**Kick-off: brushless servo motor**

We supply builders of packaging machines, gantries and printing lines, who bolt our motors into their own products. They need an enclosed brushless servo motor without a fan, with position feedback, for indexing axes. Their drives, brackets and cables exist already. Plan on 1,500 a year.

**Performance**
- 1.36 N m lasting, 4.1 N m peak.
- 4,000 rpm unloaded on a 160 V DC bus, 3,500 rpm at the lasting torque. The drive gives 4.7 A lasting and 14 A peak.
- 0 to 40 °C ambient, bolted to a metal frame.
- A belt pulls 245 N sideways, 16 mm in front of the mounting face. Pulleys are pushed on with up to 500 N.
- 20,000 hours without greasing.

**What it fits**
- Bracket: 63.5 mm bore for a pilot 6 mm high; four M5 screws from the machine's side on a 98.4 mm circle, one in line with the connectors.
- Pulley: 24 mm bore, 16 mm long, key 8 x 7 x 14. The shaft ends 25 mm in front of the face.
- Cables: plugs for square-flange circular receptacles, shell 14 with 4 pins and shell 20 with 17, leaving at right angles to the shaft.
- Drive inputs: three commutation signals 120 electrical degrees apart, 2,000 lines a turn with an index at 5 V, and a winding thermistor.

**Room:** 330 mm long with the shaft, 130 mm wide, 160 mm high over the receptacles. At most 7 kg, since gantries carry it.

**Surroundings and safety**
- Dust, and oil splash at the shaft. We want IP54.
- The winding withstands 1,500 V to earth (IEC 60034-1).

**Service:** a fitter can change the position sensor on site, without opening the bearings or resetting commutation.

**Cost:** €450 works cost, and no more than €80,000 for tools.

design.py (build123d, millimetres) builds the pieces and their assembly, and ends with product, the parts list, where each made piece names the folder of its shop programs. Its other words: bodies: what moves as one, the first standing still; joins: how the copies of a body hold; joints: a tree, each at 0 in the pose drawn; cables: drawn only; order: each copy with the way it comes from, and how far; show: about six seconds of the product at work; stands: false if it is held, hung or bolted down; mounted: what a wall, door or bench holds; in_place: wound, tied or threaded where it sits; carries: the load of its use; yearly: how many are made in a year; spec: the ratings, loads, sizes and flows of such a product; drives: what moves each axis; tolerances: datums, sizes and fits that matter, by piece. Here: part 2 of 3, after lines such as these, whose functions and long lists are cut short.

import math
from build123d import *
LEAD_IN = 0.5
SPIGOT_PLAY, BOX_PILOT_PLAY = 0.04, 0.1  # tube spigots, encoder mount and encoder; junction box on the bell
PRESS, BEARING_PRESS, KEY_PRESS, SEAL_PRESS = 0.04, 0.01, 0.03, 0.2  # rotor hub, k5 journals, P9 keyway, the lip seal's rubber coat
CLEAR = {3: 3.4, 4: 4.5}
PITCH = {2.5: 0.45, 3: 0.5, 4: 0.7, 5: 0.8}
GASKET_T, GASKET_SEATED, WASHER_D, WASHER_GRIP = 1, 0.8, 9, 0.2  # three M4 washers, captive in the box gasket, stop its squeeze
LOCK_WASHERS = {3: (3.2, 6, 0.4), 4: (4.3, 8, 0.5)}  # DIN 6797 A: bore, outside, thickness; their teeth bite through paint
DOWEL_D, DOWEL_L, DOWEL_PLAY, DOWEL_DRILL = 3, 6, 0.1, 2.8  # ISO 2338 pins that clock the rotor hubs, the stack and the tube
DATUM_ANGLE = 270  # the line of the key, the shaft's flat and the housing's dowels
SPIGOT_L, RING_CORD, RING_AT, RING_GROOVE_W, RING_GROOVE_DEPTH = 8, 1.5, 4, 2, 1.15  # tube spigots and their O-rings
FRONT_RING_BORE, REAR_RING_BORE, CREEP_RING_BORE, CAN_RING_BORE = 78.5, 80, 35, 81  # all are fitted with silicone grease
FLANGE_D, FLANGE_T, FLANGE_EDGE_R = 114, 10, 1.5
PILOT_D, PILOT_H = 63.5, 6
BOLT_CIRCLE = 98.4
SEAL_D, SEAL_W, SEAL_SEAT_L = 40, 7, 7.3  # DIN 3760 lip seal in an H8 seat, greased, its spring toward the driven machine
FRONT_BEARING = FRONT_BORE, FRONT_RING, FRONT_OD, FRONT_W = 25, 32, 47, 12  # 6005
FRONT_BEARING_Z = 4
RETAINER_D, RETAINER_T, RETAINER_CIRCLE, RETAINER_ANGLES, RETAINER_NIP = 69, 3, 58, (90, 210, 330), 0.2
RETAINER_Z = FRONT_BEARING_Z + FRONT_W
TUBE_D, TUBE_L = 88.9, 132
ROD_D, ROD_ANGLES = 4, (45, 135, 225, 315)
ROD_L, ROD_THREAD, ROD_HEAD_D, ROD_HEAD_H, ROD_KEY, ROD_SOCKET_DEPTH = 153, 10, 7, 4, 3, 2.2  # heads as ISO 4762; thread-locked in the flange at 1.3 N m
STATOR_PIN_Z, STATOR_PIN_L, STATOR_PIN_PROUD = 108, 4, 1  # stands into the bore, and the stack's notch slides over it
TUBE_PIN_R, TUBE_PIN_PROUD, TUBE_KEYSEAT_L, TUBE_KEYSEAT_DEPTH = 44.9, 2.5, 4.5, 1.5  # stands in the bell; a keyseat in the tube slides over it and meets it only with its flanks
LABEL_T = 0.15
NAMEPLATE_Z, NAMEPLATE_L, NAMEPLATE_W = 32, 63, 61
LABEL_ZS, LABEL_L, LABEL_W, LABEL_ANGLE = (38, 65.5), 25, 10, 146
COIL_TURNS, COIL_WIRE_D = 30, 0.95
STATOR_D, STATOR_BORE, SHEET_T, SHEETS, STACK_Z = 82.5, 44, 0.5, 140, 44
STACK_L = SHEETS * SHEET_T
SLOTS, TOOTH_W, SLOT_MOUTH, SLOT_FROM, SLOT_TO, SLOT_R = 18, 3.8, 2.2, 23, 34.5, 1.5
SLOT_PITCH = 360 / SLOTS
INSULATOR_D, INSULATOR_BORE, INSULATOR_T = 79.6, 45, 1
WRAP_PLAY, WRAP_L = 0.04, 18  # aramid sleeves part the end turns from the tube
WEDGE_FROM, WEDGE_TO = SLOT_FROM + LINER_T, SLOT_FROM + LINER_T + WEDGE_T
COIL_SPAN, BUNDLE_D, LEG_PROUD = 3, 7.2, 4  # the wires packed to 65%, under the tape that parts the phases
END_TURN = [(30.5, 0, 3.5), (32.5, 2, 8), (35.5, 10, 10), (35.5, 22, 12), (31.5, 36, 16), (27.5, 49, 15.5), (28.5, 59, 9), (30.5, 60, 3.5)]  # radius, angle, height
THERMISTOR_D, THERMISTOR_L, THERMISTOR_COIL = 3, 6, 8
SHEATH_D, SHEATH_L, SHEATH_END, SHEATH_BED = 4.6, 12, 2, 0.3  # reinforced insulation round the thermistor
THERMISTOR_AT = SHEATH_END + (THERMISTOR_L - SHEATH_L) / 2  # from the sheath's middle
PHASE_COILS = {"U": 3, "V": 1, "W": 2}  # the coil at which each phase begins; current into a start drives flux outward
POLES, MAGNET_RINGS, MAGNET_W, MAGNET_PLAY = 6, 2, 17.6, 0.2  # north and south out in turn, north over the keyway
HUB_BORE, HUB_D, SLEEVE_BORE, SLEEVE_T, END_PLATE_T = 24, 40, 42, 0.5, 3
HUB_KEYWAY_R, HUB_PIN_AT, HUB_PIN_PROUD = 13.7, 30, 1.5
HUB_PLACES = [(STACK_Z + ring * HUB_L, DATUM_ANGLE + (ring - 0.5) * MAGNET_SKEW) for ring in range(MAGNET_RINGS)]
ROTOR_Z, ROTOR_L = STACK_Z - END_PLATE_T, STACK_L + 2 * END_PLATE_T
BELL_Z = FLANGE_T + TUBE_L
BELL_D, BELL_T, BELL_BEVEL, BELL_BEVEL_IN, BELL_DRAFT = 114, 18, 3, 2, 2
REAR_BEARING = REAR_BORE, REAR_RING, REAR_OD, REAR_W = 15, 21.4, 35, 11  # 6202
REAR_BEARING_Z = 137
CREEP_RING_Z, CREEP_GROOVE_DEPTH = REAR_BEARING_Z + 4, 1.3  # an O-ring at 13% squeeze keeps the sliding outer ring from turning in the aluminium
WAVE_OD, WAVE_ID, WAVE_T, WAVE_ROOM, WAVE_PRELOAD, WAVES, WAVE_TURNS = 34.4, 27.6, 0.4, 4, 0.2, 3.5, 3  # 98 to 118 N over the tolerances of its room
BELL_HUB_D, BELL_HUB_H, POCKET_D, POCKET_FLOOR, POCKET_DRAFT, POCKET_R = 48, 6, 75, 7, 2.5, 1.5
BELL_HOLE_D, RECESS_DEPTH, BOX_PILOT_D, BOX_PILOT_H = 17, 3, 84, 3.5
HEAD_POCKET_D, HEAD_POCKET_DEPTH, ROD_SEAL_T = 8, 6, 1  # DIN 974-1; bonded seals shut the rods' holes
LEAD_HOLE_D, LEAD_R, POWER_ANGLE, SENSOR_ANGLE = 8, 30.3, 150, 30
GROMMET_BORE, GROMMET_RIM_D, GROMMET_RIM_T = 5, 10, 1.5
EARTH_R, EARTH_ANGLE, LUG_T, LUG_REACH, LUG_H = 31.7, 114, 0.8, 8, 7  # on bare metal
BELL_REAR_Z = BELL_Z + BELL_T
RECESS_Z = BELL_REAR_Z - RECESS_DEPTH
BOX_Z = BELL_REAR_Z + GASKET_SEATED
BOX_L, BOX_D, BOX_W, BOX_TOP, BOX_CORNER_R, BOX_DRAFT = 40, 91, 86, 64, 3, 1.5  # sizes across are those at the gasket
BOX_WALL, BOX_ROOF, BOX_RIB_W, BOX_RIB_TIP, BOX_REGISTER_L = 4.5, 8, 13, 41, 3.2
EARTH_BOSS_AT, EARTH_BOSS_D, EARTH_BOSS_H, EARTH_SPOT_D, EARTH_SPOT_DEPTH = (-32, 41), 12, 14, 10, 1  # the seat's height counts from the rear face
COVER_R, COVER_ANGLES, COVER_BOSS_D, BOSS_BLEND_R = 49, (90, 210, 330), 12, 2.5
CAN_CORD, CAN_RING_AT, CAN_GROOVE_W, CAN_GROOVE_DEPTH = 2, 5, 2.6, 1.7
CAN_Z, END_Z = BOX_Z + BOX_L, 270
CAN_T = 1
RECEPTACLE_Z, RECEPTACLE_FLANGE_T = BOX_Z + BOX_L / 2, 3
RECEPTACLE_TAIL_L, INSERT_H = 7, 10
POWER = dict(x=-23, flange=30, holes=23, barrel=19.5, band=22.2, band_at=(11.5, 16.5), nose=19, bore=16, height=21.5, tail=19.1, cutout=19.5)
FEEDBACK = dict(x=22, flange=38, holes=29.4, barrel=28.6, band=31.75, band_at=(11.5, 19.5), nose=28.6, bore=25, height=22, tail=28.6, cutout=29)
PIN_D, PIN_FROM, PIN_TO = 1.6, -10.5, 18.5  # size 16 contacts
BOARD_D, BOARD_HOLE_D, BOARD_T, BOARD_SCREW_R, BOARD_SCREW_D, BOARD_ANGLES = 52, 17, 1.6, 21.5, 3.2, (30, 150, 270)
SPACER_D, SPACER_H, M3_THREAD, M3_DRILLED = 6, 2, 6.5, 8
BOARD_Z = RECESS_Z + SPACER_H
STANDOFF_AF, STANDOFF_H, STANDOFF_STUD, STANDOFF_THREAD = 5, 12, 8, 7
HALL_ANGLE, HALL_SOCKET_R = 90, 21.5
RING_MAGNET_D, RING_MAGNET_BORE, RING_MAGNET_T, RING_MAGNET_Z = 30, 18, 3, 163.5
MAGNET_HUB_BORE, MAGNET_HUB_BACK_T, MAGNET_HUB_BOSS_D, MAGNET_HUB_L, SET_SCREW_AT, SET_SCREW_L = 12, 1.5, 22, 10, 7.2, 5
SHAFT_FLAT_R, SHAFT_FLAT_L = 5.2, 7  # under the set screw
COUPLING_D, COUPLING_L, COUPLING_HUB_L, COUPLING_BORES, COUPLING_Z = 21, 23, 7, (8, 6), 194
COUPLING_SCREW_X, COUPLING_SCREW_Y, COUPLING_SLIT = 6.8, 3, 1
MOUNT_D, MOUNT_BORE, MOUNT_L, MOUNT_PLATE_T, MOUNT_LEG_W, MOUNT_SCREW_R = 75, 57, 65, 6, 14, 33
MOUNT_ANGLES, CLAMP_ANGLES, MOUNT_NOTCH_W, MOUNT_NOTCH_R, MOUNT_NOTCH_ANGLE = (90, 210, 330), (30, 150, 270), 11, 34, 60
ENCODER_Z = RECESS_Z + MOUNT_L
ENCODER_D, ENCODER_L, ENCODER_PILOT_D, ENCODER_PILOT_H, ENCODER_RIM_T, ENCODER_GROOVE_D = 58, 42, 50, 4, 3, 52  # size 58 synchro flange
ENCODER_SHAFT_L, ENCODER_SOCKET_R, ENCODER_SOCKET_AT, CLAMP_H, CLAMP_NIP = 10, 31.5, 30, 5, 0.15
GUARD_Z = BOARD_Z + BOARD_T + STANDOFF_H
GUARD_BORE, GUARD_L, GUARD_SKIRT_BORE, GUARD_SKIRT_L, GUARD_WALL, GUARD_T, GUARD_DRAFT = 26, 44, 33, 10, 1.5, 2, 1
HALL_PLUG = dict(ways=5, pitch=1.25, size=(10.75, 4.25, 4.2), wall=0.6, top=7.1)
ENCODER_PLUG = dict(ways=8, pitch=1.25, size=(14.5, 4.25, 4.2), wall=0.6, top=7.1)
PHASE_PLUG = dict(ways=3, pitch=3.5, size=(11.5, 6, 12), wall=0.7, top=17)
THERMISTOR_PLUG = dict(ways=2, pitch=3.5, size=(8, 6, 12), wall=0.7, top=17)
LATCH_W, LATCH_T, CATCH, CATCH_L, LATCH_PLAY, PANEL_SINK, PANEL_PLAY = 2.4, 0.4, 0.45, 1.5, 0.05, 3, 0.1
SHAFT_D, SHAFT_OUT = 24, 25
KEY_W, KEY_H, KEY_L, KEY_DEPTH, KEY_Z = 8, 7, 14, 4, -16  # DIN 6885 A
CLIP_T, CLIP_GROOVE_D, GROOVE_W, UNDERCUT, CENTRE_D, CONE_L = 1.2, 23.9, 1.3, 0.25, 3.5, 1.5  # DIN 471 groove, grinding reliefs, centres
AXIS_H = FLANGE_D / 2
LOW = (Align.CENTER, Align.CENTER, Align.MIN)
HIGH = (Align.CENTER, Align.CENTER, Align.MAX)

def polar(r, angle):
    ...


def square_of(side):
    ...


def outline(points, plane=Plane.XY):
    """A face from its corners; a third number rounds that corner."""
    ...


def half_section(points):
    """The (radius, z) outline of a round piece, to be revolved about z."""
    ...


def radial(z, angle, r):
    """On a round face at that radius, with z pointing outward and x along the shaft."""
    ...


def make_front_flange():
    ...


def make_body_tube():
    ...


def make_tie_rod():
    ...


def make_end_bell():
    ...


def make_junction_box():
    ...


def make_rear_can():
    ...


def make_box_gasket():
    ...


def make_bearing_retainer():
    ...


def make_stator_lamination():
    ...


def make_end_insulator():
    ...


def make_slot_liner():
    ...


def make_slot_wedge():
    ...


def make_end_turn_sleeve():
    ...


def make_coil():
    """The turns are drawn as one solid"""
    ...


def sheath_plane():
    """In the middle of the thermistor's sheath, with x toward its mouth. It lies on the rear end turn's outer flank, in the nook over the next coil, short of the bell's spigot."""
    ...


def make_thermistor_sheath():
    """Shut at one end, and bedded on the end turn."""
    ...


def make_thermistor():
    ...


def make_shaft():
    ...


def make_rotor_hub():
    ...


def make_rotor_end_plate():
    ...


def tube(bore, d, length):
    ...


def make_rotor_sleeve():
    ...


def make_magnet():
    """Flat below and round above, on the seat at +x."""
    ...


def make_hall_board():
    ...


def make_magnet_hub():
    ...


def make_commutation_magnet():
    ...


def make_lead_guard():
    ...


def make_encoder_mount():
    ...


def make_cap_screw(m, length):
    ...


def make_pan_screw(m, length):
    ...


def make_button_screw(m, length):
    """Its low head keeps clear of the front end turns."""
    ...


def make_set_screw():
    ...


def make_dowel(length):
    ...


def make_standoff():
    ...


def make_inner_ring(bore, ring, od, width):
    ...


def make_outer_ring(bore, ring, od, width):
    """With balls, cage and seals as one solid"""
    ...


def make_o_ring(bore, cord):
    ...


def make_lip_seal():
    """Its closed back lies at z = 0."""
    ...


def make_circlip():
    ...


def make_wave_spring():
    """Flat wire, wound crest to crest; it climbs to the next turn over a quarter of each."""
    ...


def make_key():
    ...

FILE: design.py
def make_grommet():
    web, r, rim = BELL_T - RECESS_DEPTH - POCKET_FLOOR, LEAD_HOLE_D / 2, GROMMET_RIM_D / 2
    with BuildPart() as grommet:
        revolve(half_section([(GROMMET_BORE / 2, GROMMET_RIM_T), (rim, GROMMET_RIM_T), (rim, 0), (r, 0), (r, -web), (r + 0.5, -web), (r - 0.5, -web - 2), (GROMMET_BORE / 2, -web - 2)]), Axis.Z)
    return grommet.part


def make_earth_lug():
    with BuildPart() as lug:
        with BuildSketch():
            Circle(4)
            with Locations((LUG_REACH / 2, 0)):
                SlotCenterToCenter(LUG_REACH, 4)
            Circle(2.15, mode=Mode.SUBTRACT)
        extrude(amount=LUG_T)
        with Locations((LUG_REACH, 0, 0)):
            Cylinder(1.8, LUG_H, align=LOW)
        with Locations((LUG_REACH, 0, LUG_H)):
            Cylinder(1, LUG_H - 2, align=HIGH, mode=Mode.SUBTRACT)
    return lug.part


def plug_nose(plug):
    """Its cut corner is the key."""
    x, y = (side / 2 - plug["wall"] for side in plug["size"][:2])
    return outline([(-x, -y), (x - y / 2, -y), (x, -y / 2), (x, y), (-x, y)], Plane.XY.offset(plug["wall"]))


def make_socket(plug, panel=False):
    """It opens toward +z, with its catch at +y. panel: it snaps into the lead guard, up to a collar."""
    w, d, h = plug["size"]
    with BuildPart() as socket:
        Box(w, d, h, align=LOW)
        extrude(outline([(d / 2, h - CATCH_L), (d / 2 + CATCH, h - CATCH_L), (d / 2, h)], Plane.YZ), LATCH_W / 2, both=True)
        if panel:
            with Locations((0, 0, PANEL_SINK + GUARD_T)):
                Box(w + 3, d, 1, align=LOW)
            for side in (-1, 1):
                extrude(outline([(side * w / 2, PANEL_SINK), (side * (w / 2 + CATCH), PANEL_SINK), (side * w / 2, PANEL_SINK - CATCH_L)], Plane.XZ), LATCH_W / 2, both=True)
        extrude(plug_nose(plug), h, mode=Mode.SUBTRACT)
    return socket.part


def make_plug(plug):
    """Drawn as it sits in its socket, with the latch hooked under the catch."""
    (_, d, h), top = plug["size"], plug["top"]
    hook, arm, under = d / 2 + LATCH_PLAY, d / 2 + CATCH + LATCH_PLAY, h - CATCH_L
    with BuildPart() as body:
        extrude(plug_nose(plug), top - plug["wall"])
        extrude(outline([(0, top), (0, top - 2 * LATCH_T), (arm, top - 2 * LATCH_T), (arm, under), (hook, under), (arm, under - 1), (arm + LATCH_T, under - 1), (arm + LATCH_T, top)], Plane.YZ),
                LATCH_W / 2, both=True)
    return body.part


def make_coupling():
    r, hub, folds = COUPLING_D / 2, COUPLING_HUB_L, 4
    step = (COUPLING_L - 2 * hub) / (2 * folds + 1)
    bellows = [(r - 3 if k % 2 == 0 else r - 0.5, hub + step * (k + end)) for k in range(2 * folds + 1) for end in (0, 1)]
    front, rear = (d / 2 for d in COUPLING_BORES)
    with BuildPart() as coupling:
        revolve(half_section([(front, 0), (r, 0), (r, hub), *bellows, (r, COUPLING_L - hub), (r, COUPLING_L), (rear, COUPLING_L), (rear, COUPLING_L - hub),
                              (r - 3.5, COUPLING_L - hub), (r - 3.5, hub), (front, hub)]), Axis.Z)
        for z in (hub / 2, COUPLING_L - hub / 2):
            with Locations(Plane((COUPLING_SCREW_X, 0, z), (1, 0, 0), (0, 1, 0))):
                Box(r + 2, hub, COUPLING_SLIT, mode=Mode.SUBTRACT)
                Cylinder(1.25, COUPLING_D, mode=Mode.SUBTRACT)
                Cylinder(1.4, r, align=LOW, mode=Mode.SUBTRACT)
                with Locations((0, 0, COUPLING_SCREW_Y)):
                    Cylinder(2.4, r, align=LOW, mode=Mode.SUBTRACT)
    return coupling.part


def socket_place(z, angle, r):
    """Its catch lies outward."""
    return Pos(*polar(r, angle), z) * Rot(0, 0, angle - 90)


ENCODER_SOCKET = socket_place(ENCODER_SOCKET_AT, MOUNT_NOTCH_ANGLE, ENCODER_SOCKET_R) * Rot(0, 180, 0)


def make_encoder():
    r, pilot, groove, rim = ENCODER_D / 2, (ENCODER_PILOT_D - SPIGOT_PLAY) / 2, ENCODER_GROOVE_D / 2, ENCODER_RIM_T
    bore = COUPLING_BORES[1] / 2 + 0.03
    with BuildPart() as encoder:
        revolve(half_section([(bore, -ENCODER_PILOT_H), (pilot - LEAD_IN, -ENCODER_PILOT_H), (pilot, LEAD_IN - ENCODER_PILOT_H), (pilot, 0), (r, 0), (r, rim), (groove, rim),
                              (groove, 2 * rim), (r, 2 * rim), (r, ENCODER_L, 2), (0, ENCODER_L), (0, ENCODER_L / 2), (bore, ENCODER_L / 2)]), Axis.Z)
        with Locations(ENCODER_SOCKET):
            add(make_socket(ENCODER_PLUG))
            with Locations((0, -ENCODER_PLUG["size"][1] / 2, 0)):
                Box(*ENCODER_PLUG["size"], align=(Align.CENTER, Align.MAX, Align.MIN))
    return encoder.part


def make_encoder_shaft():
    with BuildPart() as shaft:
        Cylinder(COUPLING_BORES[1] / 2, ENCODER_SHAFT_L + ENCODER_PILOT_H + ENCODER_L / 2 - 0.1, align=LOW)
        chamfer(shaft.edges().sort_by(Axis.Z)[0], LEAD_IN)
    return shaft.part


def make_encoder_clamp():
    with BuildPart() as clamp:
        with Locations((0, 0, CLAMP_NIP)):
            Cylinder(3.4, ENCODER_RIM_T - CLAMP_NIP, align=LOW)
        with Locations((-1.5, 0, ENCODER_RIM_T)):
            Cylinder(5, CLAMP_H - ENCODER_RIM_T, align=LOW)
        Hole(1.6)
    return clamp.part


POWER_PINS = dict(zip("CBAD", square_of(5.2)))  # insert 14S-2: lettered clockwise on its face, with D and A beside the key
FEEDBACK_PINS = [polar(8.8, 360 * k / 11) for k in range(11)] + [polar(4.3, 72 * k) for k in range(5)] + [(0, 0)]


def receptacle_flange(shell, hole):
    with BuildSketch(mode=Mode.PRIVATE) as flange:
        RectangleRounded(shell["flange"], shell["flange"], 3)
        Circle(hole / 2, mode=Mode.SUBTRACT)
        with Locations(*square_of(shell["holes"])):
            Circle(1.6, mode=Mode.SUBTRACT)
    return flange.sketch


def make_receptacle(shell, pins):
    barrel, band, nose, bore, tail = (shell[name] / 2 for name in ("barrel", "band", "nose", "bore", "tail"))
    (low, high), top = shell["band_at"], shell["height"]
    with BuildPart() as receptacle:
        extrude(receptacle_flange(shell, tail), RECEPTACLE_FLANGE_T)
        revolve(half_section([(0, -RECEPTACLE_TAIL_L), (tail, -RECEPTACLE_TAIL_L), (tail, 0), (barrel, 0), (barrel, low - 1), (band, low), (band, high), (nose, high + 0.8),
                              (nose, top - 0.4), (nose - 0.4, top), (bore, top), (bore, INSERT_H), (0, INSERT_H)]), Axis.Z)
        with Locations((0, bore, INSERT_H)):
            Box(2, 2, top - INSERT_H - 1, align=LOW)  # polarising key
        with Locations(*pins):
            Hole(PIN_D / 2)
    return receptacle.part


def make_receptacle_gasket(shell):
    with BuildPart() as gasket:
        extrude(receptacle_flange(shell, shell["cutout"]), GASKET_T)
    return gasket.part


def make_contact():
    with BuildPart() as pin:
        Cylinder(PIN_D / 2, PIN_TO - PIN_FROM, align=LOW)
        chamfer(pin.edges().sort_by(Axis.Z)[-1], 0.4)
    return pin.part


def make_label(length, width, corner):
    """Wrapped on the tube, about +y."""
    with BuildPart() as label:
        add(tube(TUBE_D, TUBE_D + 2 * LABEL_T, length))
        with BuildSketch(Plane.XZ):
            RectangleRounded(width, length, corner, align=(Align.CENTER, Align.MIN))
        extrude(amount=-TUBE_D, mode=Mode.INTERSECT)
    return label.part


# ---------------------------------------------------------------- places

MOTOR = Location((0, 0, AXIS_H), (90, 0, 0))
UPWARD, DOWNWARD = Rot(-90, 0, 0), Rot(90, 0, 0)
STACK_MID_Z = STACK_Z + STACK_L / 2
SLOT_ANGLES = [k * SLOT_PITCH for k in range(SLOTS)]
COIL_ANGLES = SLOT_ANGLES[::2]
MAGNET_PLACES = [(z + MAGNET_PLAY / 2, angle + pole * 360 / POLES) for z, angle in HUB_PLACES for pole in range(POLES)]
NORTH_PLACES, SOUTH_PLACES = MAGNET_PLACES[::2], MAGNET_PLACES[1::2]
COUPLING_SCREW_ZS = (COUPLING_Z + COUPLING_HUB_L / 2, COUPLING_Z + COUPLING_L - COUPLING_HUB_L / 2)
ROD_SEAT_Z = BELL_REAR_Z - HEAD_POCKET_DEPTH
SHEATH = Pos(0, 0, STACK_MID_Z) * Rot(0, 0, COIL_ANGLES[THERMISTOR_COIL]) * sheath_plane().location
HALL_SOCKET = socket_place(BOARD_Z + BOARD_T, HALL_ANGLE, HALL_SOCKET_R)
PHASE_SOCKET, THERMISTOR_SOCKET = (socket_place(GUARD_Z - PANEL_SINK, angle, LEAD_R) for angle in (POWER_ANGLE, SENSOR_ANGLE))
BELL_LUG = Pos(*polar(EARTH_R, EARTH_ANGLE), RECESS_Z) * Rot(0, 0, EARTH_ANGLE + 97)
BOX_LUG = Pos(*EARTH_BOSS_AT, CAN_Z - EARTH_BOSS_H) * Rot(180, 0, 90)


def at(z, angle=0, r=0):
    return MOTOR * Pos(0, 0, z) * Rot(0, 0, angle) * Pos(r, 0, 0)


def on_box(shell, x=0, y=0, up=0):
    return MOTOR * Pos(shell["x"], BOX_TOP + GASKET_SEATED, RECEPTACLE_Z) * UPWARD * Pos(x, y, up)


if __name__ == "__main__":
    lamination, insulator, liner, wedge, coil = make_stator_lamination(), make_end_insulator(), make_slot_liner(), make_slot_wedge(), make_coil()
    magnet, hub, end_plate, rod, washer = make_magnet(), make_rotor_hub(), make_rotor_end_plate(), make_tie_rod(), tube(4.3, WASHER_D, GASKET_SEATED)
    m4_button, m4_cover, m4_mount, m3_short, m3_pan, m25 = make_button_screw(4, 10), make_cap_screw(4, 50), make_cap_screw(4, 70), make_pan_screw(3, 8), make_pan_screw(3, 10), make_cap_screw(2.5, 8)
    rod_seal, m3_lock, m4_lock, dowel, standoff, lug = tube(CLEAR[4], ROD_HEAD_D, ROD_SEAL_T), tube(*LOCK_WASHERS[3]), tube(*LOCK_WASHERS[4]), make_dowel(DOWEL_L), make_standoff(), make_earth_lug()
    grommet, spacer, clamp, contact, label = make_grommet(), tube(BOARD_SCREW_D, SPACER_D, SPACER_H), make_encoder_clamp(), make_contact(), make_label(LABEL_L, LABEL_W, 1)
    end_turn_sleeve, m4_short = make_end_turn_sleeve(), make_pan_screw(4, 8)
    assembly = Compound(children=[
        at(0) * make_front_flange(),  # Front flange-1
        at(FLANGE_T) * make_body_tube(),  # Body tube-1
        at(BELL_Z) * make_end_bell(),  # End bell-1
        at(BELL_REAR_Z) * make_box_gasket(),  # Box gasket-1
        at(BOX_Z) * make_junction_box(),  # Junction box-1
        at(CAN_Z) * make_rear_can(),  # Rear can-1
        *[at(ROD_SEAT_Z + ROD_SEAL_T, a, BOLT_CIRCLE / 2) * rod for a in ROD_ANGLES],  # Tie rod
        *[at(ROD_SEAT_Z, a, BOLT_CIRCLE / 2) * rod_seal for a in ROD_ANGLES],  # Tie rod seal
        at(BELL_Z - TUBE_PIN_PROUD, DATUM_ANGLE, TUBE_PIN_R) * dowel,  # Tube dowel-1
        MOTOR * radial(STATOR_PIN_Z, DATUM_ANGLE, STATOR_D / 2 - STATOR_PIN_PROUD).location * make_dowel(STATOR_PIN_L),  # Stator dowel-1
        *[at(BELL_REAR_Z, a, COVER_R) * washer for a in COVER_ANGLES],  # Gasket stop washer
        *[at(CAN_Z + CAN_T, a, COVER_R) * m4_lock for a in COVER_ANGLES],  # Cover lock washer
        *[at(CAN_Z + CAN_T + LOCK_WASHERS[4][2], a, COVER_R) * m4_cover for a in COVER_ANGLES],  # Cover screw, thread lock
        at(FLANGE_T + RING_AT) * make_o_ring(FRONT_RING_BORE, RING_CORD),  # Front O-ring-1
        at(BELL_Z - RING_AT) * make_o_ring(REAR_RING_BORE, RING_CORD),  # Rear O-ring-1
        at(CREEP_RING_Z) * make_o_ring(CREEP_RING_BORE, RING_CORD),  # Bearing O-ring-1
        at(CAN_Z + CAN_RING_AT) * make_o_ring(CAN_RING_BORE, CAN_CORD),  # Can O-ring-1
        at(NAMEPLATE_Z) * make_label(NAMEPLATE_L, NAMEPLATE_W, 2),  # Nameplate-1
        *[at(z, LABEL_ANGLE - 90) * label for z in LABEL_ZS],  # Label
        *[at(STACK_Z + k * SHEET_T) * lamination for k in range(SHEETS)],  # Stator lamination
        *[at(z) * insulator for z in (STACK_Z - INSULATOR_T, STACK_Z + STACK_L)],  # End insulator
        *[at(STACK_MID_Z, a) * liner for a in SLOT_ANGLES],  # Slot liner
        *[at(STACK_MID_Z, a, WEDGE_FROM) * wedge for a in SLOT_ANGLES],  # Slot wedge
        *[at(STACK_MID_Z, a) * coil for a in COIL_ANGLES],  # Stator coil
        *[at(z) * end_turn_sleeve for z in (STACK_Z - WRAP_L, STACK_Z + STACK_L)],  # End turn sleeve
        MOTOR * SHEATH * make_thermistor_sheath(),  # Thermistor sheath-1
        MOTOR * SHEATH * make_thermistor(),  # Thermistor-1
        at(0) * make_shaft(),  # Shaft-1
        at(KEY_Z) * DOWNWARD * Pos(0, 0, SHAFT_D / 2 - KEY_DEPTH) * make_key(),  # Shaft key-1
        *[at(z, a) * hub for z, a in HUB_PLACES],  # Rotor hub
        *[MOTOR * radial(z + HUB_PIN_AT, a, (HUB_BORE + PRESS) / 2 + HUB_PIN_PROUD - DOWEL_L).location * dowel for z, a in HUB_PLACES],  # Hub dowel
        *[at(z) * end_plate for z in (ROTOR_Z, STACK_Z + STACK_L)],  # Rotor end plate
        *[at(z, a) * magnet for z, a in NORTH_PLACES],  # Rotor magnet
        *[at(z, a) * magnet for z, a in SOUTH_PLACES],  # Rotor magnet, south out
        at(ROTOR_Z) * make_rotor_sleeve(),  # Rotor sleeve-1
        at(SEAL_SEAT_L - PILOT_H) * Rot(180, 0, 0) * make_lip_seal(),  # Shaft seal-1
        at(FRONT_BEARING_Z - CLIP_T) * make_circlip(),  # Circlip-1
        at(FRONT_BEARING_Z) * make_inner_ring(*FRONT_BEARING),  # Front bearing inner ring-1
        at(FRONT_BEARING_Z) * make_outer_ring(*FRONT_BEARING),  # Front bearing outer ring-1
        at(RETAINER_Z) * make_bearing_retainer(),  # Bearing retainer-1
        *[at(RETAINER_Z + RETAINER_T, a, RETAINER_CIRCLE / 2) * m4_button for a in RETAINER_ANGLES],  # Retainer screw, thread lock
        at(REAR_BEARING_Z) * make_inner_ring(*REAR_BEARING),  # Rear bearing inner ring-1
        at(REAR_BEARING_Z) * make_outer_ring(*REAR_BEARING),  # Rear bearing outer ring-1
        at(REAR_BEARING_Z + REAR_W - WAVE_PRELOAD) * make_wave_spring(),  # Wave spring-1
        *[at(RECESS_Z, a, LEAD_R) * grommet for a in (POWER_ANGLE, SENSOR_ANGLE)],  # Grommet
        *[at(RECESS_Z, a, BOARD_SCREW_R) * spacer for a in BOARD_ANGLES],  # Board spacer
        at(BOARD_Z) * make_hall_board(),  # Hall board-1
        *[at(BOARD_Z + BOARD_T, a, BOARD_SCREW_R) * standoff for a in BOARD_ANGLES],  # Board standoff, thread lock
        at(GUARD_Z) * make_lead_guard(),  # Lead guard-1
        *[at(GUARD_Z + GUARD_T, a, BOARD_SCREW_R) * m3_short for a in BOARD_ANGLES],  # Guard screw, thread lock
        MOTOR * HALL_SOCKET * make_socket(HALL_PLUG),  # Hall socket-1
        MOTOR * HALL_SOCKET * make_plug(HALL_PLUG),  # Hall plug-1
        MOTOR * PHASE_SOCKET * make_socket(PHASE_PLUG, True),  # Phase socket-1
        MOTOR * PHASE_SOCKET * make_plug(PHASE_PLUG),  # Phase plug-1
        MOTOR * THERMISTOR_SOCKET * make_socket(THERMISTOR_PLUG, True),  # Thermistor socket-1
        MOTOR * THERMISTOR_SOCKET * make_plug(THERMISTOR_PLUG),  # Thermistor plug-1
        at(RING_MAGNET_Z, DATUM_ANGLE) * make_magnet_hub(),  # Magnet hub-1
        at(RING_MAGNET_Z, DATUM_ANGLE) * make_commutation_magnet(),  # Commutation magnet-1
        MOTOR * radial(RING_MAGNET_Z + SET_SCREW_AT, DATUM_ANGLE, SHAFT_FLAT_R + SET_SCREW_L).location * make_set_screw(),  # Set screw, thread lock-1
        at(COUPLING_Z, 180) * make_coupling(),  # Coupling-1
        *[at(z, 180) * Pos(COUPLING_SCREW_X, COUPLING_SCREW_Y) * UPWARD * m25 for z in COUPLING_SCREW_ZS],  # Coupling screw, thread lock
        at(RECESS_Z) * make_encoder_mount(),  # Encoder mount-1
        *[at(ENCODER_Z, a, MOUNT_SCREW_R) * m4_mount for a in MOUNT_ANGLES],  # Mount screw, thread lock
        at(ENCODER_Z) * make_encoder(),  # Encoder-1
        at(ENCODER_Z) * ENCODER_SOCKET * make_plug(ENCODER_PLUG),  # Encoder plug-1
        at(ENCODER_Z - ENCODER_PILOT_H - ENCODER_SHAFT_L) * make_encoder_shaft(),  # Encoder shaft-1
        *[at(ENCODER_Z, a, MOUNT_SCREW_R) * clamp for a in CLAMP_ANGLES],  # Encoder clamp
        *[at(ENCODER_Z + CLAMP_H, a, MOUNT_SCREW_R) * m3_pan for a in CLAMP_ANGLES],  # Clamp screw, thread lock
        *[MOTOR * place * lug for place in (BELL_LUG, BOX_LUG)],  # Earth lug
        *[MOTOR * place * Pos(0, 0, LUG_T) * m4_lock for place in (BELL_LUG, BOX_LUG)],  # Earth lock washer
        *[MOTOR * place * Pos(0, 0, LUG_T + LOCK_WASHERS[4][2]) * m4_short for place in (BELL_LUG, BOX_LUG)],  # Earth screw
        on_box(POWER, up=-GASKET_SEATED) * make_receptacle_gasket(POWER),  # Power gasket-1
        on_box(FEEDBACK, up=-GASKET_SEATED) * make_receptacle_gasket(FEEDBACK),  # Feedback gasket-1
        on_box(POWER) * make_receptacle(POWER, POWER_PINS.values()),  # Power receptacle-1
        on_box(FEEDBACK) * make_receptacle(FEEDBACK, FEEDBACK_PINS),  # Feedback receptacle-1
        *[on_box(POWER, *p, PIN_FROM) * contact for p in POWER_PINS.values()],  # Power contact
        *[on_box(FEEDBACK, *p, PIN_FROM) * contact for p in FEEDBACK_PINS],  # Feedback contact
        *[on_box(s, *p, RECEPTACLE_FLANGE_T) * m3_lock for s in (POWER, FEEDBACK) for p in square_of(s["holes"])],  # Receptacle lock washer
        *[on_box(s, *p, RECEPTACLE_FLANGE_T + LOCK_WASHERS[3][2]) * m3_short for s in (POWER, FEEDBACK) for p in square_of(s["holes"])],  # Receptacle screw, thread lock
    ])


# ---------------------------------------------------------------- product

def copies(name, count):
    return [f"{name}-{k + 1}" for k in range(count)]


def made(folder, material, finish, **more):
    return {"folder": folder, "material": material, "finish": finish, **more}


def bought(name, material, finish, grams, **more):
    return {"bought": name, "material": material, "finish": finish, "grams": grams, **more}


def rod_thread(male, start, end, xy=(0, 0)):
    return {"male": male, "d": ROD_D, "pitch": PITCH[ROD_D], "from": [*xy, start], "to": [*xy, end]}


def fits(datums, *rounds, faces=(), ra=1.6):
    """rounds: the diameter, a z on it and the ISO class or the limits of each seat, with its position's zone if it must run true. faces: a radius on it, its z, and plus or minus from the first datum."""
    return {"general": "ISO 2768-mK", "datums": [list(p) for p in datums],
            "features": [{"at": [d / 2, 0, z], "size": size, "ra": ra, **({"position": zone[0]} if zone else {})} for d, z, size, *zone in rounds]
            + [{"at": [r, 0, z], "place": band} for r, z, band in faces]}


def m3_thread(male, start, end):
    return {"male": male, "d": 3, "pitch": PITCH[3], "from": [0, 0, start], "to": [0, 0, end]}


def world(x, y, z):
    return [x, -z, AXIS_H + y]


def way(x, y, z):
    return [x, -z, y]


REAR, FRONT, ABOVE, BELOW = way(0, 0, 1), way(0, 0, -1), way(0, 1, 0), way(0, -1, 0)


def outward(angle):
    return way(*polar(1, angle), 0)


def put(names, side=None, travel=20):
    names = [names] if isinstance(names, str) else names
    return {"put": names, "from": side, "travel": travel} if side else {"put": names}


def wire(d, colour, *points):
    """points: (x, y, station), each with the way that the wire runs there."""
    return {"d": d, "finish": f"{colour} plastic", "through": [["frame", world(*p), way(*v)] for p, v in points]}


def around(r, angle, z, turn=1, rise=0):
    return (*polar(r, angle), z), (*polar(turn, angle + 90), rise)


def coil_end(coil, which):
    """Radius, angle and station where a coil's start or finish leaves the rear end turn."""
    r, a, h = END_TURN[which]
    return r, COIL_ANGLES[coil % len(COIL_ANGLES)] + a, STACK_Z + STACK_L + h + BUNDLE_D / 2


def pin_tail(shell, pin):
    return (shell["x"] + pin[0], BOX_TOP + GASKET_SEATED + PIN_FROM, RECEPTACLE_Z - pin[1]), (0, 1, 0)

def through_grommet(angle, offset):
    x, y = polar(LEAD_R, angle)
    return [((x + offset[0], y + offset[1], z), BACKWARD) for z in (BELL_Z + POCKET_FLOOR - 3, RECESS_Z + GROMMET_RIM_T + 1)]


def contact_of(place, plug, k, z):
    """Way k of a connector, at the height z in it."""
    return tuple((place * Pos((k - (plug["ways"] - 1) / 2) * plug["pitch"], 0, z)).position)


def barrel_of(lug):
    return tuple((lug * Pos(LUG_REACH, 0, LUG_H)).position)


def phase_lead(k, phase, colour):
    """From a coil's start, along the end turns and through the bell to the phase socket."""
    r, angle, z = coil_end(PHASE_COILS[phase], START)
    turn, offset = math.copysign(1, POWER_ANGLE - angle), polar(1.15, POWER_ANGLE + 120 * (1 - k))
    along = [around(LEAD_R, POWER_ANGLE - turn * 22, LINK_Z - 5, turn)] if abs(POWER_ANGLE - angle) > 40 else []
    return wire(POWER_WIRE, colour, around(r, angle, z, turn, 0.6), *along, *through_grommet(POWER_ANGLE, offset), (contact_of(PHASE_SOCKET, PHASE_PLUG, k, 0), BACKWARD))


def phase_tail(k, pin, colour):
    """From the phase plug, in a bow to the power receptacle."""
    x, y, z = contact_of(PHASE_SOCKET, PHASE_PLUG, k, PHASE_PLUG["top"])
    return wire(POWER_WIRE, colour, ((x, y, z), BACKWARD), ((x + 3, y + BOW_R, z + BOW_R), (0.3, 1, 0)), pin_tail(POWER, POWER_PINS[pin]))


def coil_link(coil, to, which):
    """From one coil's finish, over the end turns, to a start or a finish further round."""
    (r0, a0, z0), (r1, a1, z1) = coil_end(coil, FINISH), coil_end(to, which)
    span, lane = (a1 - a0) % 360, coil % 3
    over = [around(LINK_RS[lane], a0 + a, LINK_Z + lane) for a in sorted({SLOT_PITCH, span / 2, span - SLOT_PITCH})]
    return wire(LINK_WIRE, "yellow", around(r0, a0, z0, rise=LINK_RISE), *over, around(r1, a1, z1, rise=-LINK_RISE))


def thermistor_lead(k):
    """From the sheath's mouth through the bell to the thermistor socket."""
    side = 2 * k - 1
    start, mouth = ((SHEATH * Pos(x, side * 0.6, 0)).position for x in (THERMISTOR_AT + THERMISTOR_L / 2, SHEATH_L / 2 + 1))
    along = tuple((mouth - start).normalized())
    return wire(SIGNAL_WIRE, "white", (tuple(start), along), (tuple(mouth), along), *through_grommet(SENSOR_ANGLE, polar(side, SENSOR_ANGLE - 90)),
                (contact_of(THERMISTOR_SOCKET, THERMISTOR_PLUG, k, 0), BACKWARD))


def thermistor_tail(k, pin):
    x, y, z = contact_of(THERMISTOR_SOCKET, THERMISTOR_PLUG, k, THERMISTOR_PLUG["top"])
    return wire(SIGNAL_WIRE, "white", ((x, y, z), BACKWARD), ((x, y + BOW_R, z + BOW_R), (0, 1, 0)), pin_tail(FEEDBACK, FEEDBACK_PINS[pin]))


def hall_lead(k, colour, pin):
    """From the Hall plug, back along the guard and past the mount's top leg."""
    x, y, z = contact_of(HALL_SOCKET, HALL_PLUG, k, HALL_PLUG["top"])
    dx, dy, dz = HALL_BOW
    return wire(SIGNAL_WIRE, colour, ((x, y, z), BACKWARD), ((x + dx / 2, y + 1, z + dy), (1, 0.3, 1)), ((x + dx, y + dy, z + dz), (0.3, 1, 0)),
                pin_tail(FEEDBACK, FEEDBACK_PINS[pin]))


def encoder_lead(k, colour, pin):
    """From the plug on the encoder's side, forward through the mount's notch and the box's bore."""
    start = contact_of(Pos(0, 0, ENCODER_Z) * ENCODER_SOCKET, ENCODER_PLUG, k, ENCODER_PLUG["top"])
    (x, y), (dx, dy) = polar(MOUNT_SCREW_R - 0.5 + 1.1 * (k % 2), MOUNT_NOTCH_ANGLE), polar(1.1 * (k // 2 - 1.5), MOUNT_NOTCH_ANGLE + 90)
    return wire(SIGNAL_WIRE, colour, (start, FORWARD), *(((x + dx, y + dy, z), FORWARD) for z in (ENCODER_Z + CLAMP_H, CAN_Z - BOX_WALL)), pin_tail(FEEDBACK, FEEDBACK_PINS[pin]))


def earth_leads():
    """Pin D to the lug in the box, and on from there to the lug on the bell."""
    x, y, z = barrel_of(BOX_LUG)
    return [wire(POWER_WIRE, "green", ((x, y, z), FORWARD), ((x + 4, y + BOW_R, z - BOW_R), (0.3, 1, 0)), pin_tail(POWER, POWER_PINS["D"])),
            wire(POWER_WIRE, "green", ((x, y, z), FORWARD), (barrel_of(BELL_LUG), FORWARD))]


PHASES = [("W", "C", "orange"), ("V", "B", "red"), ("U", "A", "brown")]  # by the ways of the phase plug: phase, power pin, colour
BACKWARD, FORWARD = (0, 0, 1), (0, 0, -1)
POWER_WIRE, LINK_WIRE, SIGNAL_WIRE = 1.8, 1.3, 1  # over the PTFE: 0.75 mm2, sleeved coil wire, 0.14 mm2
FINISH, START, LINK_RS, LINK_Z, LINK_RISE = 3, 5, (33.5, 30, 26.5), BELL_Z - 1, 12
BOW_R, HALL_BOW = 9, (14, 12, 18)  # each bow gives its plug room to be drawn
SHEET_NAMES, LINERS, WEDGES, COILS = copies("Stator lamination", SHEETS), copies("Slot liner", SLOTS), copies("Slot wedge", SLOTS), copies("Stator coil", len(COIL_ANGLES))
NORTHS, SOUTHS, HUBS = copies("Rotor magnet", len(NORTH_PLACES)), copies("Rotor magnet, south out", len(SOUTH_PLACES)), copies("Rotor hub", MAGNET_RINGS)
MAGNETS = [name for pair in zip(NORTHS, SOUTHS) for name in pair]
POWER_CONTACTS, FEEDBACK_CONTACTS = copies("Power contact", len(POWER_PINS)), copies("Feedback contact", len(FEEDBACK_PINS))
MAGNET = "Sm2Co17 loaf magnet, 1.05 T, 17.6 x 3.9 x 34.8"
ENCODER = "incremental encoder, size 58 synchro flange, 2000 lines with index, line driver, 5 V 0.25 A, 100 C, with an 8-way socket"
POWER_SHELL = "square-flange circular receptacle, shell 14, 4 pins, 250 V DC 13 A"
FEEDBACK_SHELL = "square-flange circular receptacle, shell 20, 17 pins"

product = {
    "name": "Brushless servo motor with encoder",
    "yearly": 1500,
    "pieces": {
        "Front flange": made("front_flange", "aluminium 6061-T6", "aluminium", threads=[rod_thread(False, FLANGE_T, 0, polar(BOLT_CIRCLE / 2, a)) for a in ROD_ANGLES]),
        "Body tube": made("body_tube", "mild steel S235", "#141417 paint"),
        "End bell": made("end_bell", "aluminium A356", "#77777f paint"),
        "Box gasket": made("box_gasket", "rubber NBR", "black rubber"),
        "Junction box": made("junction_box", "aluminium A356", "#141417 paint"),
        "Rear can": made("rear_can", "steel DC01", "#141417 paint"),
        "Tie rod": made("tie_rod", "bolt steel 23MnB4", "zinc steel", threads=[rod_thread(True, -ROD_L, ROD_THREAD - ROD_L)]),
        "Stator lamination": made("stator_lamination", "electrical steel M400-50A", "steel"),
        "End insulator": made("end_insulator", "PET", "#e8dfc4 plastic"),
        "Slot wedge": made("slot_wedge", "phenolic laminate", "#7a4a22 plastic"),
        "Shaft": made("shaft", "steel C45", "steel"),
        "Rotor hub": made("rotor_hub", "structural steel S355", "steel"),
        "Rotor end plate": made("rotor_end_plate", "brass C360", "brass"),
        "Rotor sleeve": made("rotor_sleeve", "stainless steel 304", "stainless steel"),
        "Bearing retainer": made("bearing_retainer", "structural steel S355", "zinc steel"),
        "Hall board": made("hall_board", "FR4", "green plastic"),
        "Magnet hub": made("magnet_hub", "free-cutting steel 11SMnPb30", "zinc steel"),
        "Encoder mount": made("encoder_mount", "aluminium 6061-T6", "aluminium"),
        "Lead guard": made("lead_guard", "PA6-GF30 V0", "black plastic"),
        "Stator coil": bought(f"enamelled copper wire {COIL_WIRE_D} mm, class 180, {COIL_TURNS} turns, 160 V 4.7 A, end turns lapped in 0.15 glass tape", "copper", "copper", 48),
        "End turn sleeve": bought("aramid paper sleeve 80 x 18, 0.25 mm", "aramid paper", "#e8dfc4 plastic", 1.1),
        "Thermistor sheath": bought("closed-end sheath 3 x 12, varnished glass braid over two polyimide layers, 4 kV, 180 C", "glass fibre", "#a8502c plastic", 0.2),
        "Slot liner": bought("aramid paper slot cell 0.25 mm", "aramid paper", "#e8dfc4 plastic", 0.4),
        "Thermistor": bought("NTC winding thermistor 10 k, 180 C, with double-insulated leads, 2.5 kV", "epoxy", "blue plastic", 0.3),
        "Rotor magnet": bought(f"{MAGNET}, north out", "samarium cobalt", "dark grey metal", 16.8),
        "Rotor magnet, south out": bought(f"{MAGNET}, south out, marked with a dot", "samarium cobalt", "dark grey metal", 16.8),
        "Commutation magnet": bought("ring magnet 30 x 18 x 3, 6 poles through its thickness, with a flat in its bore", "ferrite", "dark grey metal", 6.5),
        "Front bearing inner ring": {"bought": "BEARING 6005"},
        "Front bearing outer ring": {"bought": "BEARING 6005"},
        "Rear bearing inner ring": {"bought": "BEARING 6202"},
        "Rear bearing outer ring": {"bought": "BEARING 6202"},
        "Wave spring": bought("crest-to-crest wave spring for a 35 mm bore, 3 turns, 8.4 high when free, 110 N at 4", "spring steel", "blackened steel", 3, flexible=True),
        "Circlip": bought("circlip DIN 471 25 x 1.2", "spring steel", "blackened steel", 1.9, flexible=True),
        "Shaft seal": bought("lip seal DIN 3760 25 x 40 x 7, FKM", "rubber FKM", "black rubber", 7),
        "Shaft key": bought("parallel key DIN 6885 A 8 x 7 x 14", "steel C45", "steel", 5.4),
        "Front O-ring": {"bought": f"ORING {FRONT_RING_BORE}x{RING_CORD}", "material": "rubber NBR"},
        "Rear O-ring": {"bought": f"ORING {REAR_RING_BORE}x{RING_CORD}", "material": "rubber NBR"},
        "Bearing O-ring": {"bought": f"ORING {CREEP_RING_BORE}x{RING_CORD}", "material": "rubber NBR"},
        "Can O-ring": {"bought": f"ORING {CAN_RING_BORE}x{CAN_CORD}", "material": "rubber NBR"},
        "Grommet": bought("grommet for an 8 mm hole, bore 5", "silicone", "black rubber", 0.5),
        "Encoder": bought(ENCODER, "aluminium", "dark grey paint", 240),
        "Encoder shaft": bought(ENCODER, "stainless steel", "stainless steel", 8),
        "Encoder clamp": bought("synchro flange clamp for M3", "stainless steel", "stainless steel", 1.6),
        "Coupling": bought("bellows coupling 21 x 23, clamp hubs, bores 8 and 6", "stainless steel", "stainless steel", 16,
                           threads=[{"male": False, "d": 2.5, "pitch": PITCH[2.5], "from": [COUPLING_SCREW_X, -COUPLING_SLIT / 2, z - COUPLING_Z], "to": [COUPLING_SCREW_X, -7, z - COUPLING_Z]} for z in COUPLING_SCREW_ZS]),
        "Hall socket": bought("JST GH header BM05B-GHS-TBT, 5 ways, keyed, 1 A", "PA6", "white plastic", 0.3),
        "Hall plug": bought("JST GH plug GHR-05V-S, 5 ways, keyed and latching, 1 A", "PA6", "white plastic", 0.2),
        "Encoder plug": bought("JST GH plug GHR-08V-S, 8 ways, keyed and latching, 1 A", "PA6", "white plastic", 0.3),
        "Phase socket": bought("snap-in panel socket, 3 ways at 3.5, keyed, 400 V 14 A", "PA6", "black plastic", 1),
        "Phase plug": bought("crimp plug, 3 ways at 3.5, keyed and latching, 400 V 14 A", "PA6", "black plastic", 1.1),
        "Thermistor socket": bought("snap-in panel socket, 2 ways at 3.5, keyed, 400 V", "PA6", "white plastic", 0.7),
        "Thermistor plug": bought("crimp plug, 2 ways at 3.5, keyed and latching, 400 V", "PA6", "white plastic", 0.8),
        "Board standoff, thread lock": bought("hexagon standoff M3 x 12, male and female, 5 across flats", "brass", "nickel", 2,
                                              threads=[m3_thread(True, 0, -STANDOFF_STUD), m3_thread(False, STANDOFF_H, STANDOFF_H - STANDOFF_THREAD)]),
        "Board spacer": bought("brass spacer 3.2 x 6 x 2", "brass", "brass", 0.35),
        "Earth lug": bought("ring terminal M4, upright barrel, 0.5 to 1.5 mm2", "copper", "tin", 0.8),
        "Power receptacle": bought(POWER_SHELL, "aluminium", "#1c1d1c paint", 18),
        "Power contact": bought(POWER_SHELL, "brass", "gold", 0.5),
        "Feedback receptacle": bought(FEEDBACK_SHELL, "aluminium", "#1c1d1c paint", 34),
        "Feedback contact": bought(FEEDBACK_SHELL, "brass", "gold", 0.5),
        "Power gasket": bought("receptacle flange gasket, shell 14", "rubber NBR", "black rubber", 0.7),
        "Feedback gasket": bought("receptacle flange gasket, shell 20", "rubber NBR", "black rubber", 1),
        "Nameplate": bought("self-adhesive foil nameplate 67 x 63", "aluminium", "#b4b6c2 paint", 1.5),
        "Label": bought("self-adhesive film label 25 x 10", "PET", "#c4c4c8 plastic", 0.05),
        "Tie rod seal": bought("bonded sealing washer M4, 4.5 x 7 x 1, steel ring with an NBR lip", "steel", "zinc steel", 0.2),
        "Earth lock washer": bought("toothed lock washer DIN 6797 A 4.3, captive on its screw", "spring steel", "zinc steel", 0.1),
        "Cover lock washer": bought("toothed lock washer DIN 6797 A 4.3, black zinc-nickel, captive on its screw", "spring steel", "blackened steel", 0.1),
        "Receptacle lock washer": bought("toothed lock washer DIN 6797 A 3.2, captive on its screw", "spring steel", "zinc steel", 0.05),
        "Hub dowel": {"bought": f"ISO2338 {DOWEL_D}x{DOWEL_L}"},
        "Tube dowel": {"bought": f"ISO2338 {DOWEL_D}x{DOWEL_L}"},
        "Stator dowel": {"bought": f"ISO2338 {DOWEL_D}x{STATOR_PIN_L}"},
        "Gasket stop washer": {"bought": "ISO7089 M4"},
        "Cover screw, thread lock": {"bought": "ISO4762 M4x50", "finish": "blackened steel"},
        "Retainer screw, thread lock": {"bought": "ISO7380 M4x10"},
        "Earth screw": {"bought": "ISO7045 M4x8"},
        "Mount screw, thread lock": {"bought": "ISO4762 M4x70"},
        "Guard screw, thread lock": {"bought": "ISO7045 M3x8"},
        "Clamp screw, thread lock": {"bought": "ISO7045 M3x10"},
        "Receptacle screw, thread lock": {"bought": "ISO7045 M3x8", "finish": "zinc steel"},
        "Coupling screw, thread lock": {"bought": "ISO4762 M2.5x8"},
        "Set screw, thread lock": {"bought": "ISO4026 M3x5"},
    },
    "bodies": {
        "frame": ["Front flange-1"],
        "rotor": ["Shaft-1", "Shaft key-1", *HUBS, *copies("Hub dowel", MAGNET_RINGS), *copies("Rotor end plate", 2), *MAGNETS, "Rotor sleeve-1", "Circlip-1", "Front bearing inner ring-1", "Rear bearing inner ring-1",
                  "Magnet hub-1", "Commutation magnet-1", "Set screw, thread lock-1", "Coupling-1", *copies("Coupling screw, thread lock", 2), "Encoder shaft-1"],
    },
    "joins": [
        *[[a, b, "glue"] for a, b in zip(SHEET_NAMES, SHEET_NAMES[1:])],  # bonding varnish on the strip
        *[[sheet, "Body tube-1", "glue"] for sheet in SHEET_NAMES],  # retaining compound
        ["End insulator-1", SHEET_NAMES[0], "glue"], ["End insulator-2", SHEET_NAMES[-1], "glue"],
        *[[liner, SHEET_NAMES[SHEETS // 2], "glue"] for liner in LINERS],  # impregnating varnish, here and on coils and wedges; it bonds each liner to every sheet
        *[[name, LINERS[(2 * k + leg) % SLOTS], "glue"] for k, name in enumerate(COILS) for leg in (0, COIL_SPAN)],
        *[[name, COILS[(k - k % 2 * COIL_SPAN) % SLOTS // 2], "glue"] for k, name in enumerate(WEDGES)],
        *[[wedge, liner, "glue"] for wedge, liner in zip(WEDGES, LINERS)],
        *[[sleeve, insulator, "glue"] for sleeve, insulator in zip(copies("End turn sleeve", 2), copies("End insulator", 2))],
        ["Thermistor sheath-1", COILS[THERMISTOR_COIL], "glue"], ["Thermistor-1", "Thermistor sheath-1", "glue"],
        ["Stator dowel-1", "Body tube-1", "press"], ["Tube dowel-1", "End bell-1", "press"],  # m6 in H7, with retaining compound
        *[[name, "Box gasket-1", "press"] for name in copies("Gasket stop washer", 3)],
        *[[name, "Body tube-1", "glue"] for name in ("Nameplate-1", *copies("Label", 2))],
        *[[name, "Shaft-1", "press"] for name in HUBS],  # shrunk on at 250 C before the magnets are bonded
        *[[name, "Shaft-1", "press"] for name in (*copies("Hub dowel", MAGNET_RINGS), *copies("Rotor end plate", 2), "Front bearing inner ring-1", "Rear bearing inner ring-1", "Shaft key-1")],
        *[[name, other, "glue"] for k, hub in enumerate(HUBS) for name in (*MAGNETS[k * POLES:(k + 1) * POLES], f"Rotor end plate-{k + 1}")
          for other in (hub, "Rotor sleeve-1")],  # one epoxy cure; it holds the brass when hot
        ["Circlip-1", "Shaft-1", "snap"],
        ["Shaft seal-1", "Front flange-1", "press"],
        ["Bearing O-ring-1", "Rear bearing outer ring-1", "press"],  # only the greased rubber's friction, 50 N at break-out: the ring slides under the wave spring
        ["Commutation magnet-1", "Magnet hub-1", "glue"],
        ["Coupling-1", "Shaft-1", "clamp"], ["Coupling-1", "Encoder shaft-1", "clamp"],
        *[[name, "Encoder-1", "clamp"] for name in copies("Encoder clamp", 3)],  # each screw draws its clamp down on the encoder's rim
        ["Hall socket-1", "Hall board-1", "solder"],
        ["Hall plug-1", "Hall socket-1", "snap"], ["Encoder plug-1", "Encoder-1", "snap"],
        *[[f"{name} socket-1", other, "snap"] for name in ("Phase", "Thermistor") for other in ("Lead guard-1", f"{name} plug-1")],
        *[[name, "Power receptacle-1", "press"] for name in POWER_CONTACTS], *[[name, "Feedback receptacle-1", "press"] for name in FEEDBACK_CONTACTS],  # held in the inserts as sold
    ],
    "joints": [{"name": "shaft", "type": "hinge", "on": "frame", "moves": "rotor", "at": world(0, 0, FRONT_BEARING_Z + FRONT_W / 2), "axis": FRONT}],
    "drives": [{"joint": "shaft", "by": ["Stator coil-1", "Rotor hub-1"], "rated": 1.36, "peak": 4.1, "speed": 24000, "brake": False}],
    # Supply, all from the drive in its cabinet, which also holds the stop circuit:
    #   160 V DC bus, switched into phases U, V, W: 4.7 A lasting, 14 A peak; power pins A, B, C; 0.75 mm2 through the phase plug to three coil chains in star
    #   protective earth: power pin D; 0.75 mm2 to a lug in the box and on to a lug on the bell; toothed washers bond both receptacles and the can
    #   5 V, 0.25 A for the encoder, and its A, B and index pairs to the drive's line receivers: eight feedback pins, through the encoder plug
    #   5 V, 0.02 A for the Hall board, and its three outputs to the drive's commutation inputs: five feedback pins, through the Hall plug
    #   thermistor to the drive's overheat input: two feedback pins, through the thermistor plug; two pins are spare
    # The drive limits the current and carries the fuses. The leads are laced into bundles, but are drawn singly
    "cables": [
        *[phase_lead(k, phase, colour) for k, (phase, _, colour) in enumerate(PHASES)], *[phase_tail(k, pin, colour) for k, (_, pin, colour) in enumerate(PHASES)], *earth_leads(),
        *[coil_link(k, k + 3, START) for k in range(1, 7)], coil_link(7, 8, FINISH), coil_link(8, 9, FINISH),
        thermistor_lead(0), thermistor_lead(1), thermistor_tail(0, 10), thermistor_tail(1, 0),
        *[hall_lead(k, *lead) for k, lead in enumerate([("red", 5), ("blue", 4), ("green", 13), ("yellow", 12), ("black", 3)])],
        *[encoder_lead(k, *lead) for k, lead in enumerate([("red", 9), ("black", 11), ("brown", 15), ("white", 8), ("green", 16), ("grey", 14), ("orange", 7), ("blue", 6)])],
    ],
    "order": [
        {"group": "thermistor", "steps": [put("Thermistor sheath-1"), put("Thermistor-1", way(*Plane(SHEATH).x_dir))]},
        {"group": "stator", "steps": [
            put(SHEET_NAMES[0]), *[put(name, REAR, 5) for name in SHEET_NAMES[1:]], put("End insulator-1", FRONT), put("End insulator-2", REAR), put(LINERS, REAR, 90),
            put(WEDGES, REAR, 90), *[{"put": [name], "in_place": "wound"} for name in COILS],  # wound on a former, and drawn into the slots in one stroke with the wedges
            put("@thermistor", way(*(Plane(SHEATH).z_dir + BACKWARD).normalized())),  # laced into its nook before the varnish
            put("End turn sleeve-1", FRONT, 30), put("End turn sleeve-2", REAR, 30)]},
        {"group": "body", "steps": [
            put("Body tube-1"), put("Stator dowel-1", BELOW), put("@stator", REAR, 130), put("Nameplate-1", ABOVE), put(copies("Label", 2), outward(LABEL_ANGLE))]},
        {"group": "rotor", "steps": [
            put("Shaft-1"), put("Rotor end plate-1", REAR, 170),
            *[step for k, (hub, (_, a)) in enumerate(zip(HUBS, HUB_PLACES)) for step in (put(f"Hub dowel-{k + 1}", outward(a)), put(hub, REAR, 170))],
            *[put(name, outward(a)) for name, (_, a) in zip(MAGNETS, MAGNET_PLACES)],
            put("Rotor end plate-2", REAR, 100), put("Rotor sleeve-1", REAR, 170), put(["Rear bearing inner ring-1", "Rear bearing outer ring-1"], REAR, 70)]},
        {"group": "bell", "steps": [
            put("End bell-1"), put("Tube dowel-1", FRONT), put("Rear O-ring-1", FRONT), put("Wave spring-1", FRONT), put("Bearing O-ring-1", FRONT), put(copies("Grommet", 2), REAR)]},
        {"group": "board", "steps": [put("Hall board-1"), put("Hall socket-1", REAR)]},
        {"group": "commutator", "steps": [put("Magnet hub-1"), put("Commutation magnet-1", FRONT)]},
        {"group": "gasket", "steps": [put("Box gasket-1"), put(copies("Gasket stop washer", 3), REAR)]},
        # The box is finished on the bench: its receptacles come with their leads and plugs on, and these pass in through the cut-outs
        {"group": "box", "steps": [
            put("Junction box-1"), put("Can O-ring-1", REAR), put(["Power gasket-1", "Feedback gasket-1"], ABOVE),
            put(["Power receptacle-1", *POWER_CONTACTS], ABOVE), put(["Feedback receptacle-1", *FEEDBACK_CONTACTS], ABOVE),
            put(copies("Receptacle lock washer", 8), ABOVE), put(copies("Receptacle screw, thread lock", 8), ABOVE),
            put("Earth lug-2", FRONT, 35), put("Earth lock washer-2", FRONT, 35), put("Earth screw-2", FRONT, 45)]},
        put("Front flange-1"), put(["Front bearing inner ring-1", "Front bearing outer ring-1"], REAR), put("Bearing retainer-1", REAR), put(copies("Retainer screw, thread lock", 3), REAR),
        put("Front O-ring-1", REAR), put("@rotor", REAR, 60), put("Circlip-1", FRONT, 35), put("@body", REAR, 200),
        put("@bell", REAR, 80), put(copies("Tie rod seal", 4), REAR), put(copies("Tie rod", 4), REAR, 170),
        put(copies("Board spacer", 3), REAR), put("@board", REAR, 50), put(copies("Board standoff, thread lock", 2), REAR),
        put("@commutator", REAR, 45), put("Set screw, thread lock-1", BELOW, 30), put("Board standoff, thread lock-3", REAR), put("Coupling-1", REAR), put("Coupling screw, thread lock-1", BELOW),
        put("Lead guard-1", REAR, 60), put(copies("Guard screw, thread lock", 3), REAR, 55), put(["Phase socket-1", "Thermistor socket-1"], REAR, 55),
        # The motor stands on its flange from here. Fingers and driver reach the plugs and the bell's lug through the box's bore
        put("@gasket", REAR, 70), put("@box", REAR, 70), put(["Hall plug-1", "Phase plug-1", "Thermistor plug-1"], REAR, 60),
        put("Earth lug-1", REAR, 65), put("Earth lock washer-1", REAR, 65), put("Earth screw-1", REAR, 70),
        put("Encoder mount-1", REAR, 70), put(copies("Mount screw, thread lock", 3), REAR, 80), put(["Encoder-1", "Encoder shaft-1"], REAR, 25),
        *[put(name, outward(a)) for name, a in zip(copies("Encoder clamp", 3), CLAMP_ANGLES)], put(copies("Clamp screw, thread lock", 3), REAR, 55),
        put("Coupling screw, thread lock-2", BELOW, 50), {"put": ["Encoder plug-1"], "path": [way(0, 0, -8), way(*polar(20, MOUNT_NOTCH_ANGLE), 0)]},
        put("Rear can-1", REAR, 70), put(copies("Cover lock washer", 3), REAR), put(copies("Cover screw, thread lock", 3), REAR, 55), put("Shaft seal-1", FRONT, 30), put("Shaft key-1", BELOW),
    ],
    "show": [{"move": {"shaft": 90}, "seconds": 0.7}, {"move": {"shaft": 180}, "seconds": 0.7}, {"move": {"shaft": 360}, "seconds": 0.8},
             {"move": {"shaft": 1440}, "seconds": 2.2, "steady": True}, {"move": {"shaft": 0}, "seconds": 1.8}],
    "carries": [{"on": ["Shaft-1"], "newtons": 245}],
    "stands": False,
    "mounted": ["Front flange-1"],
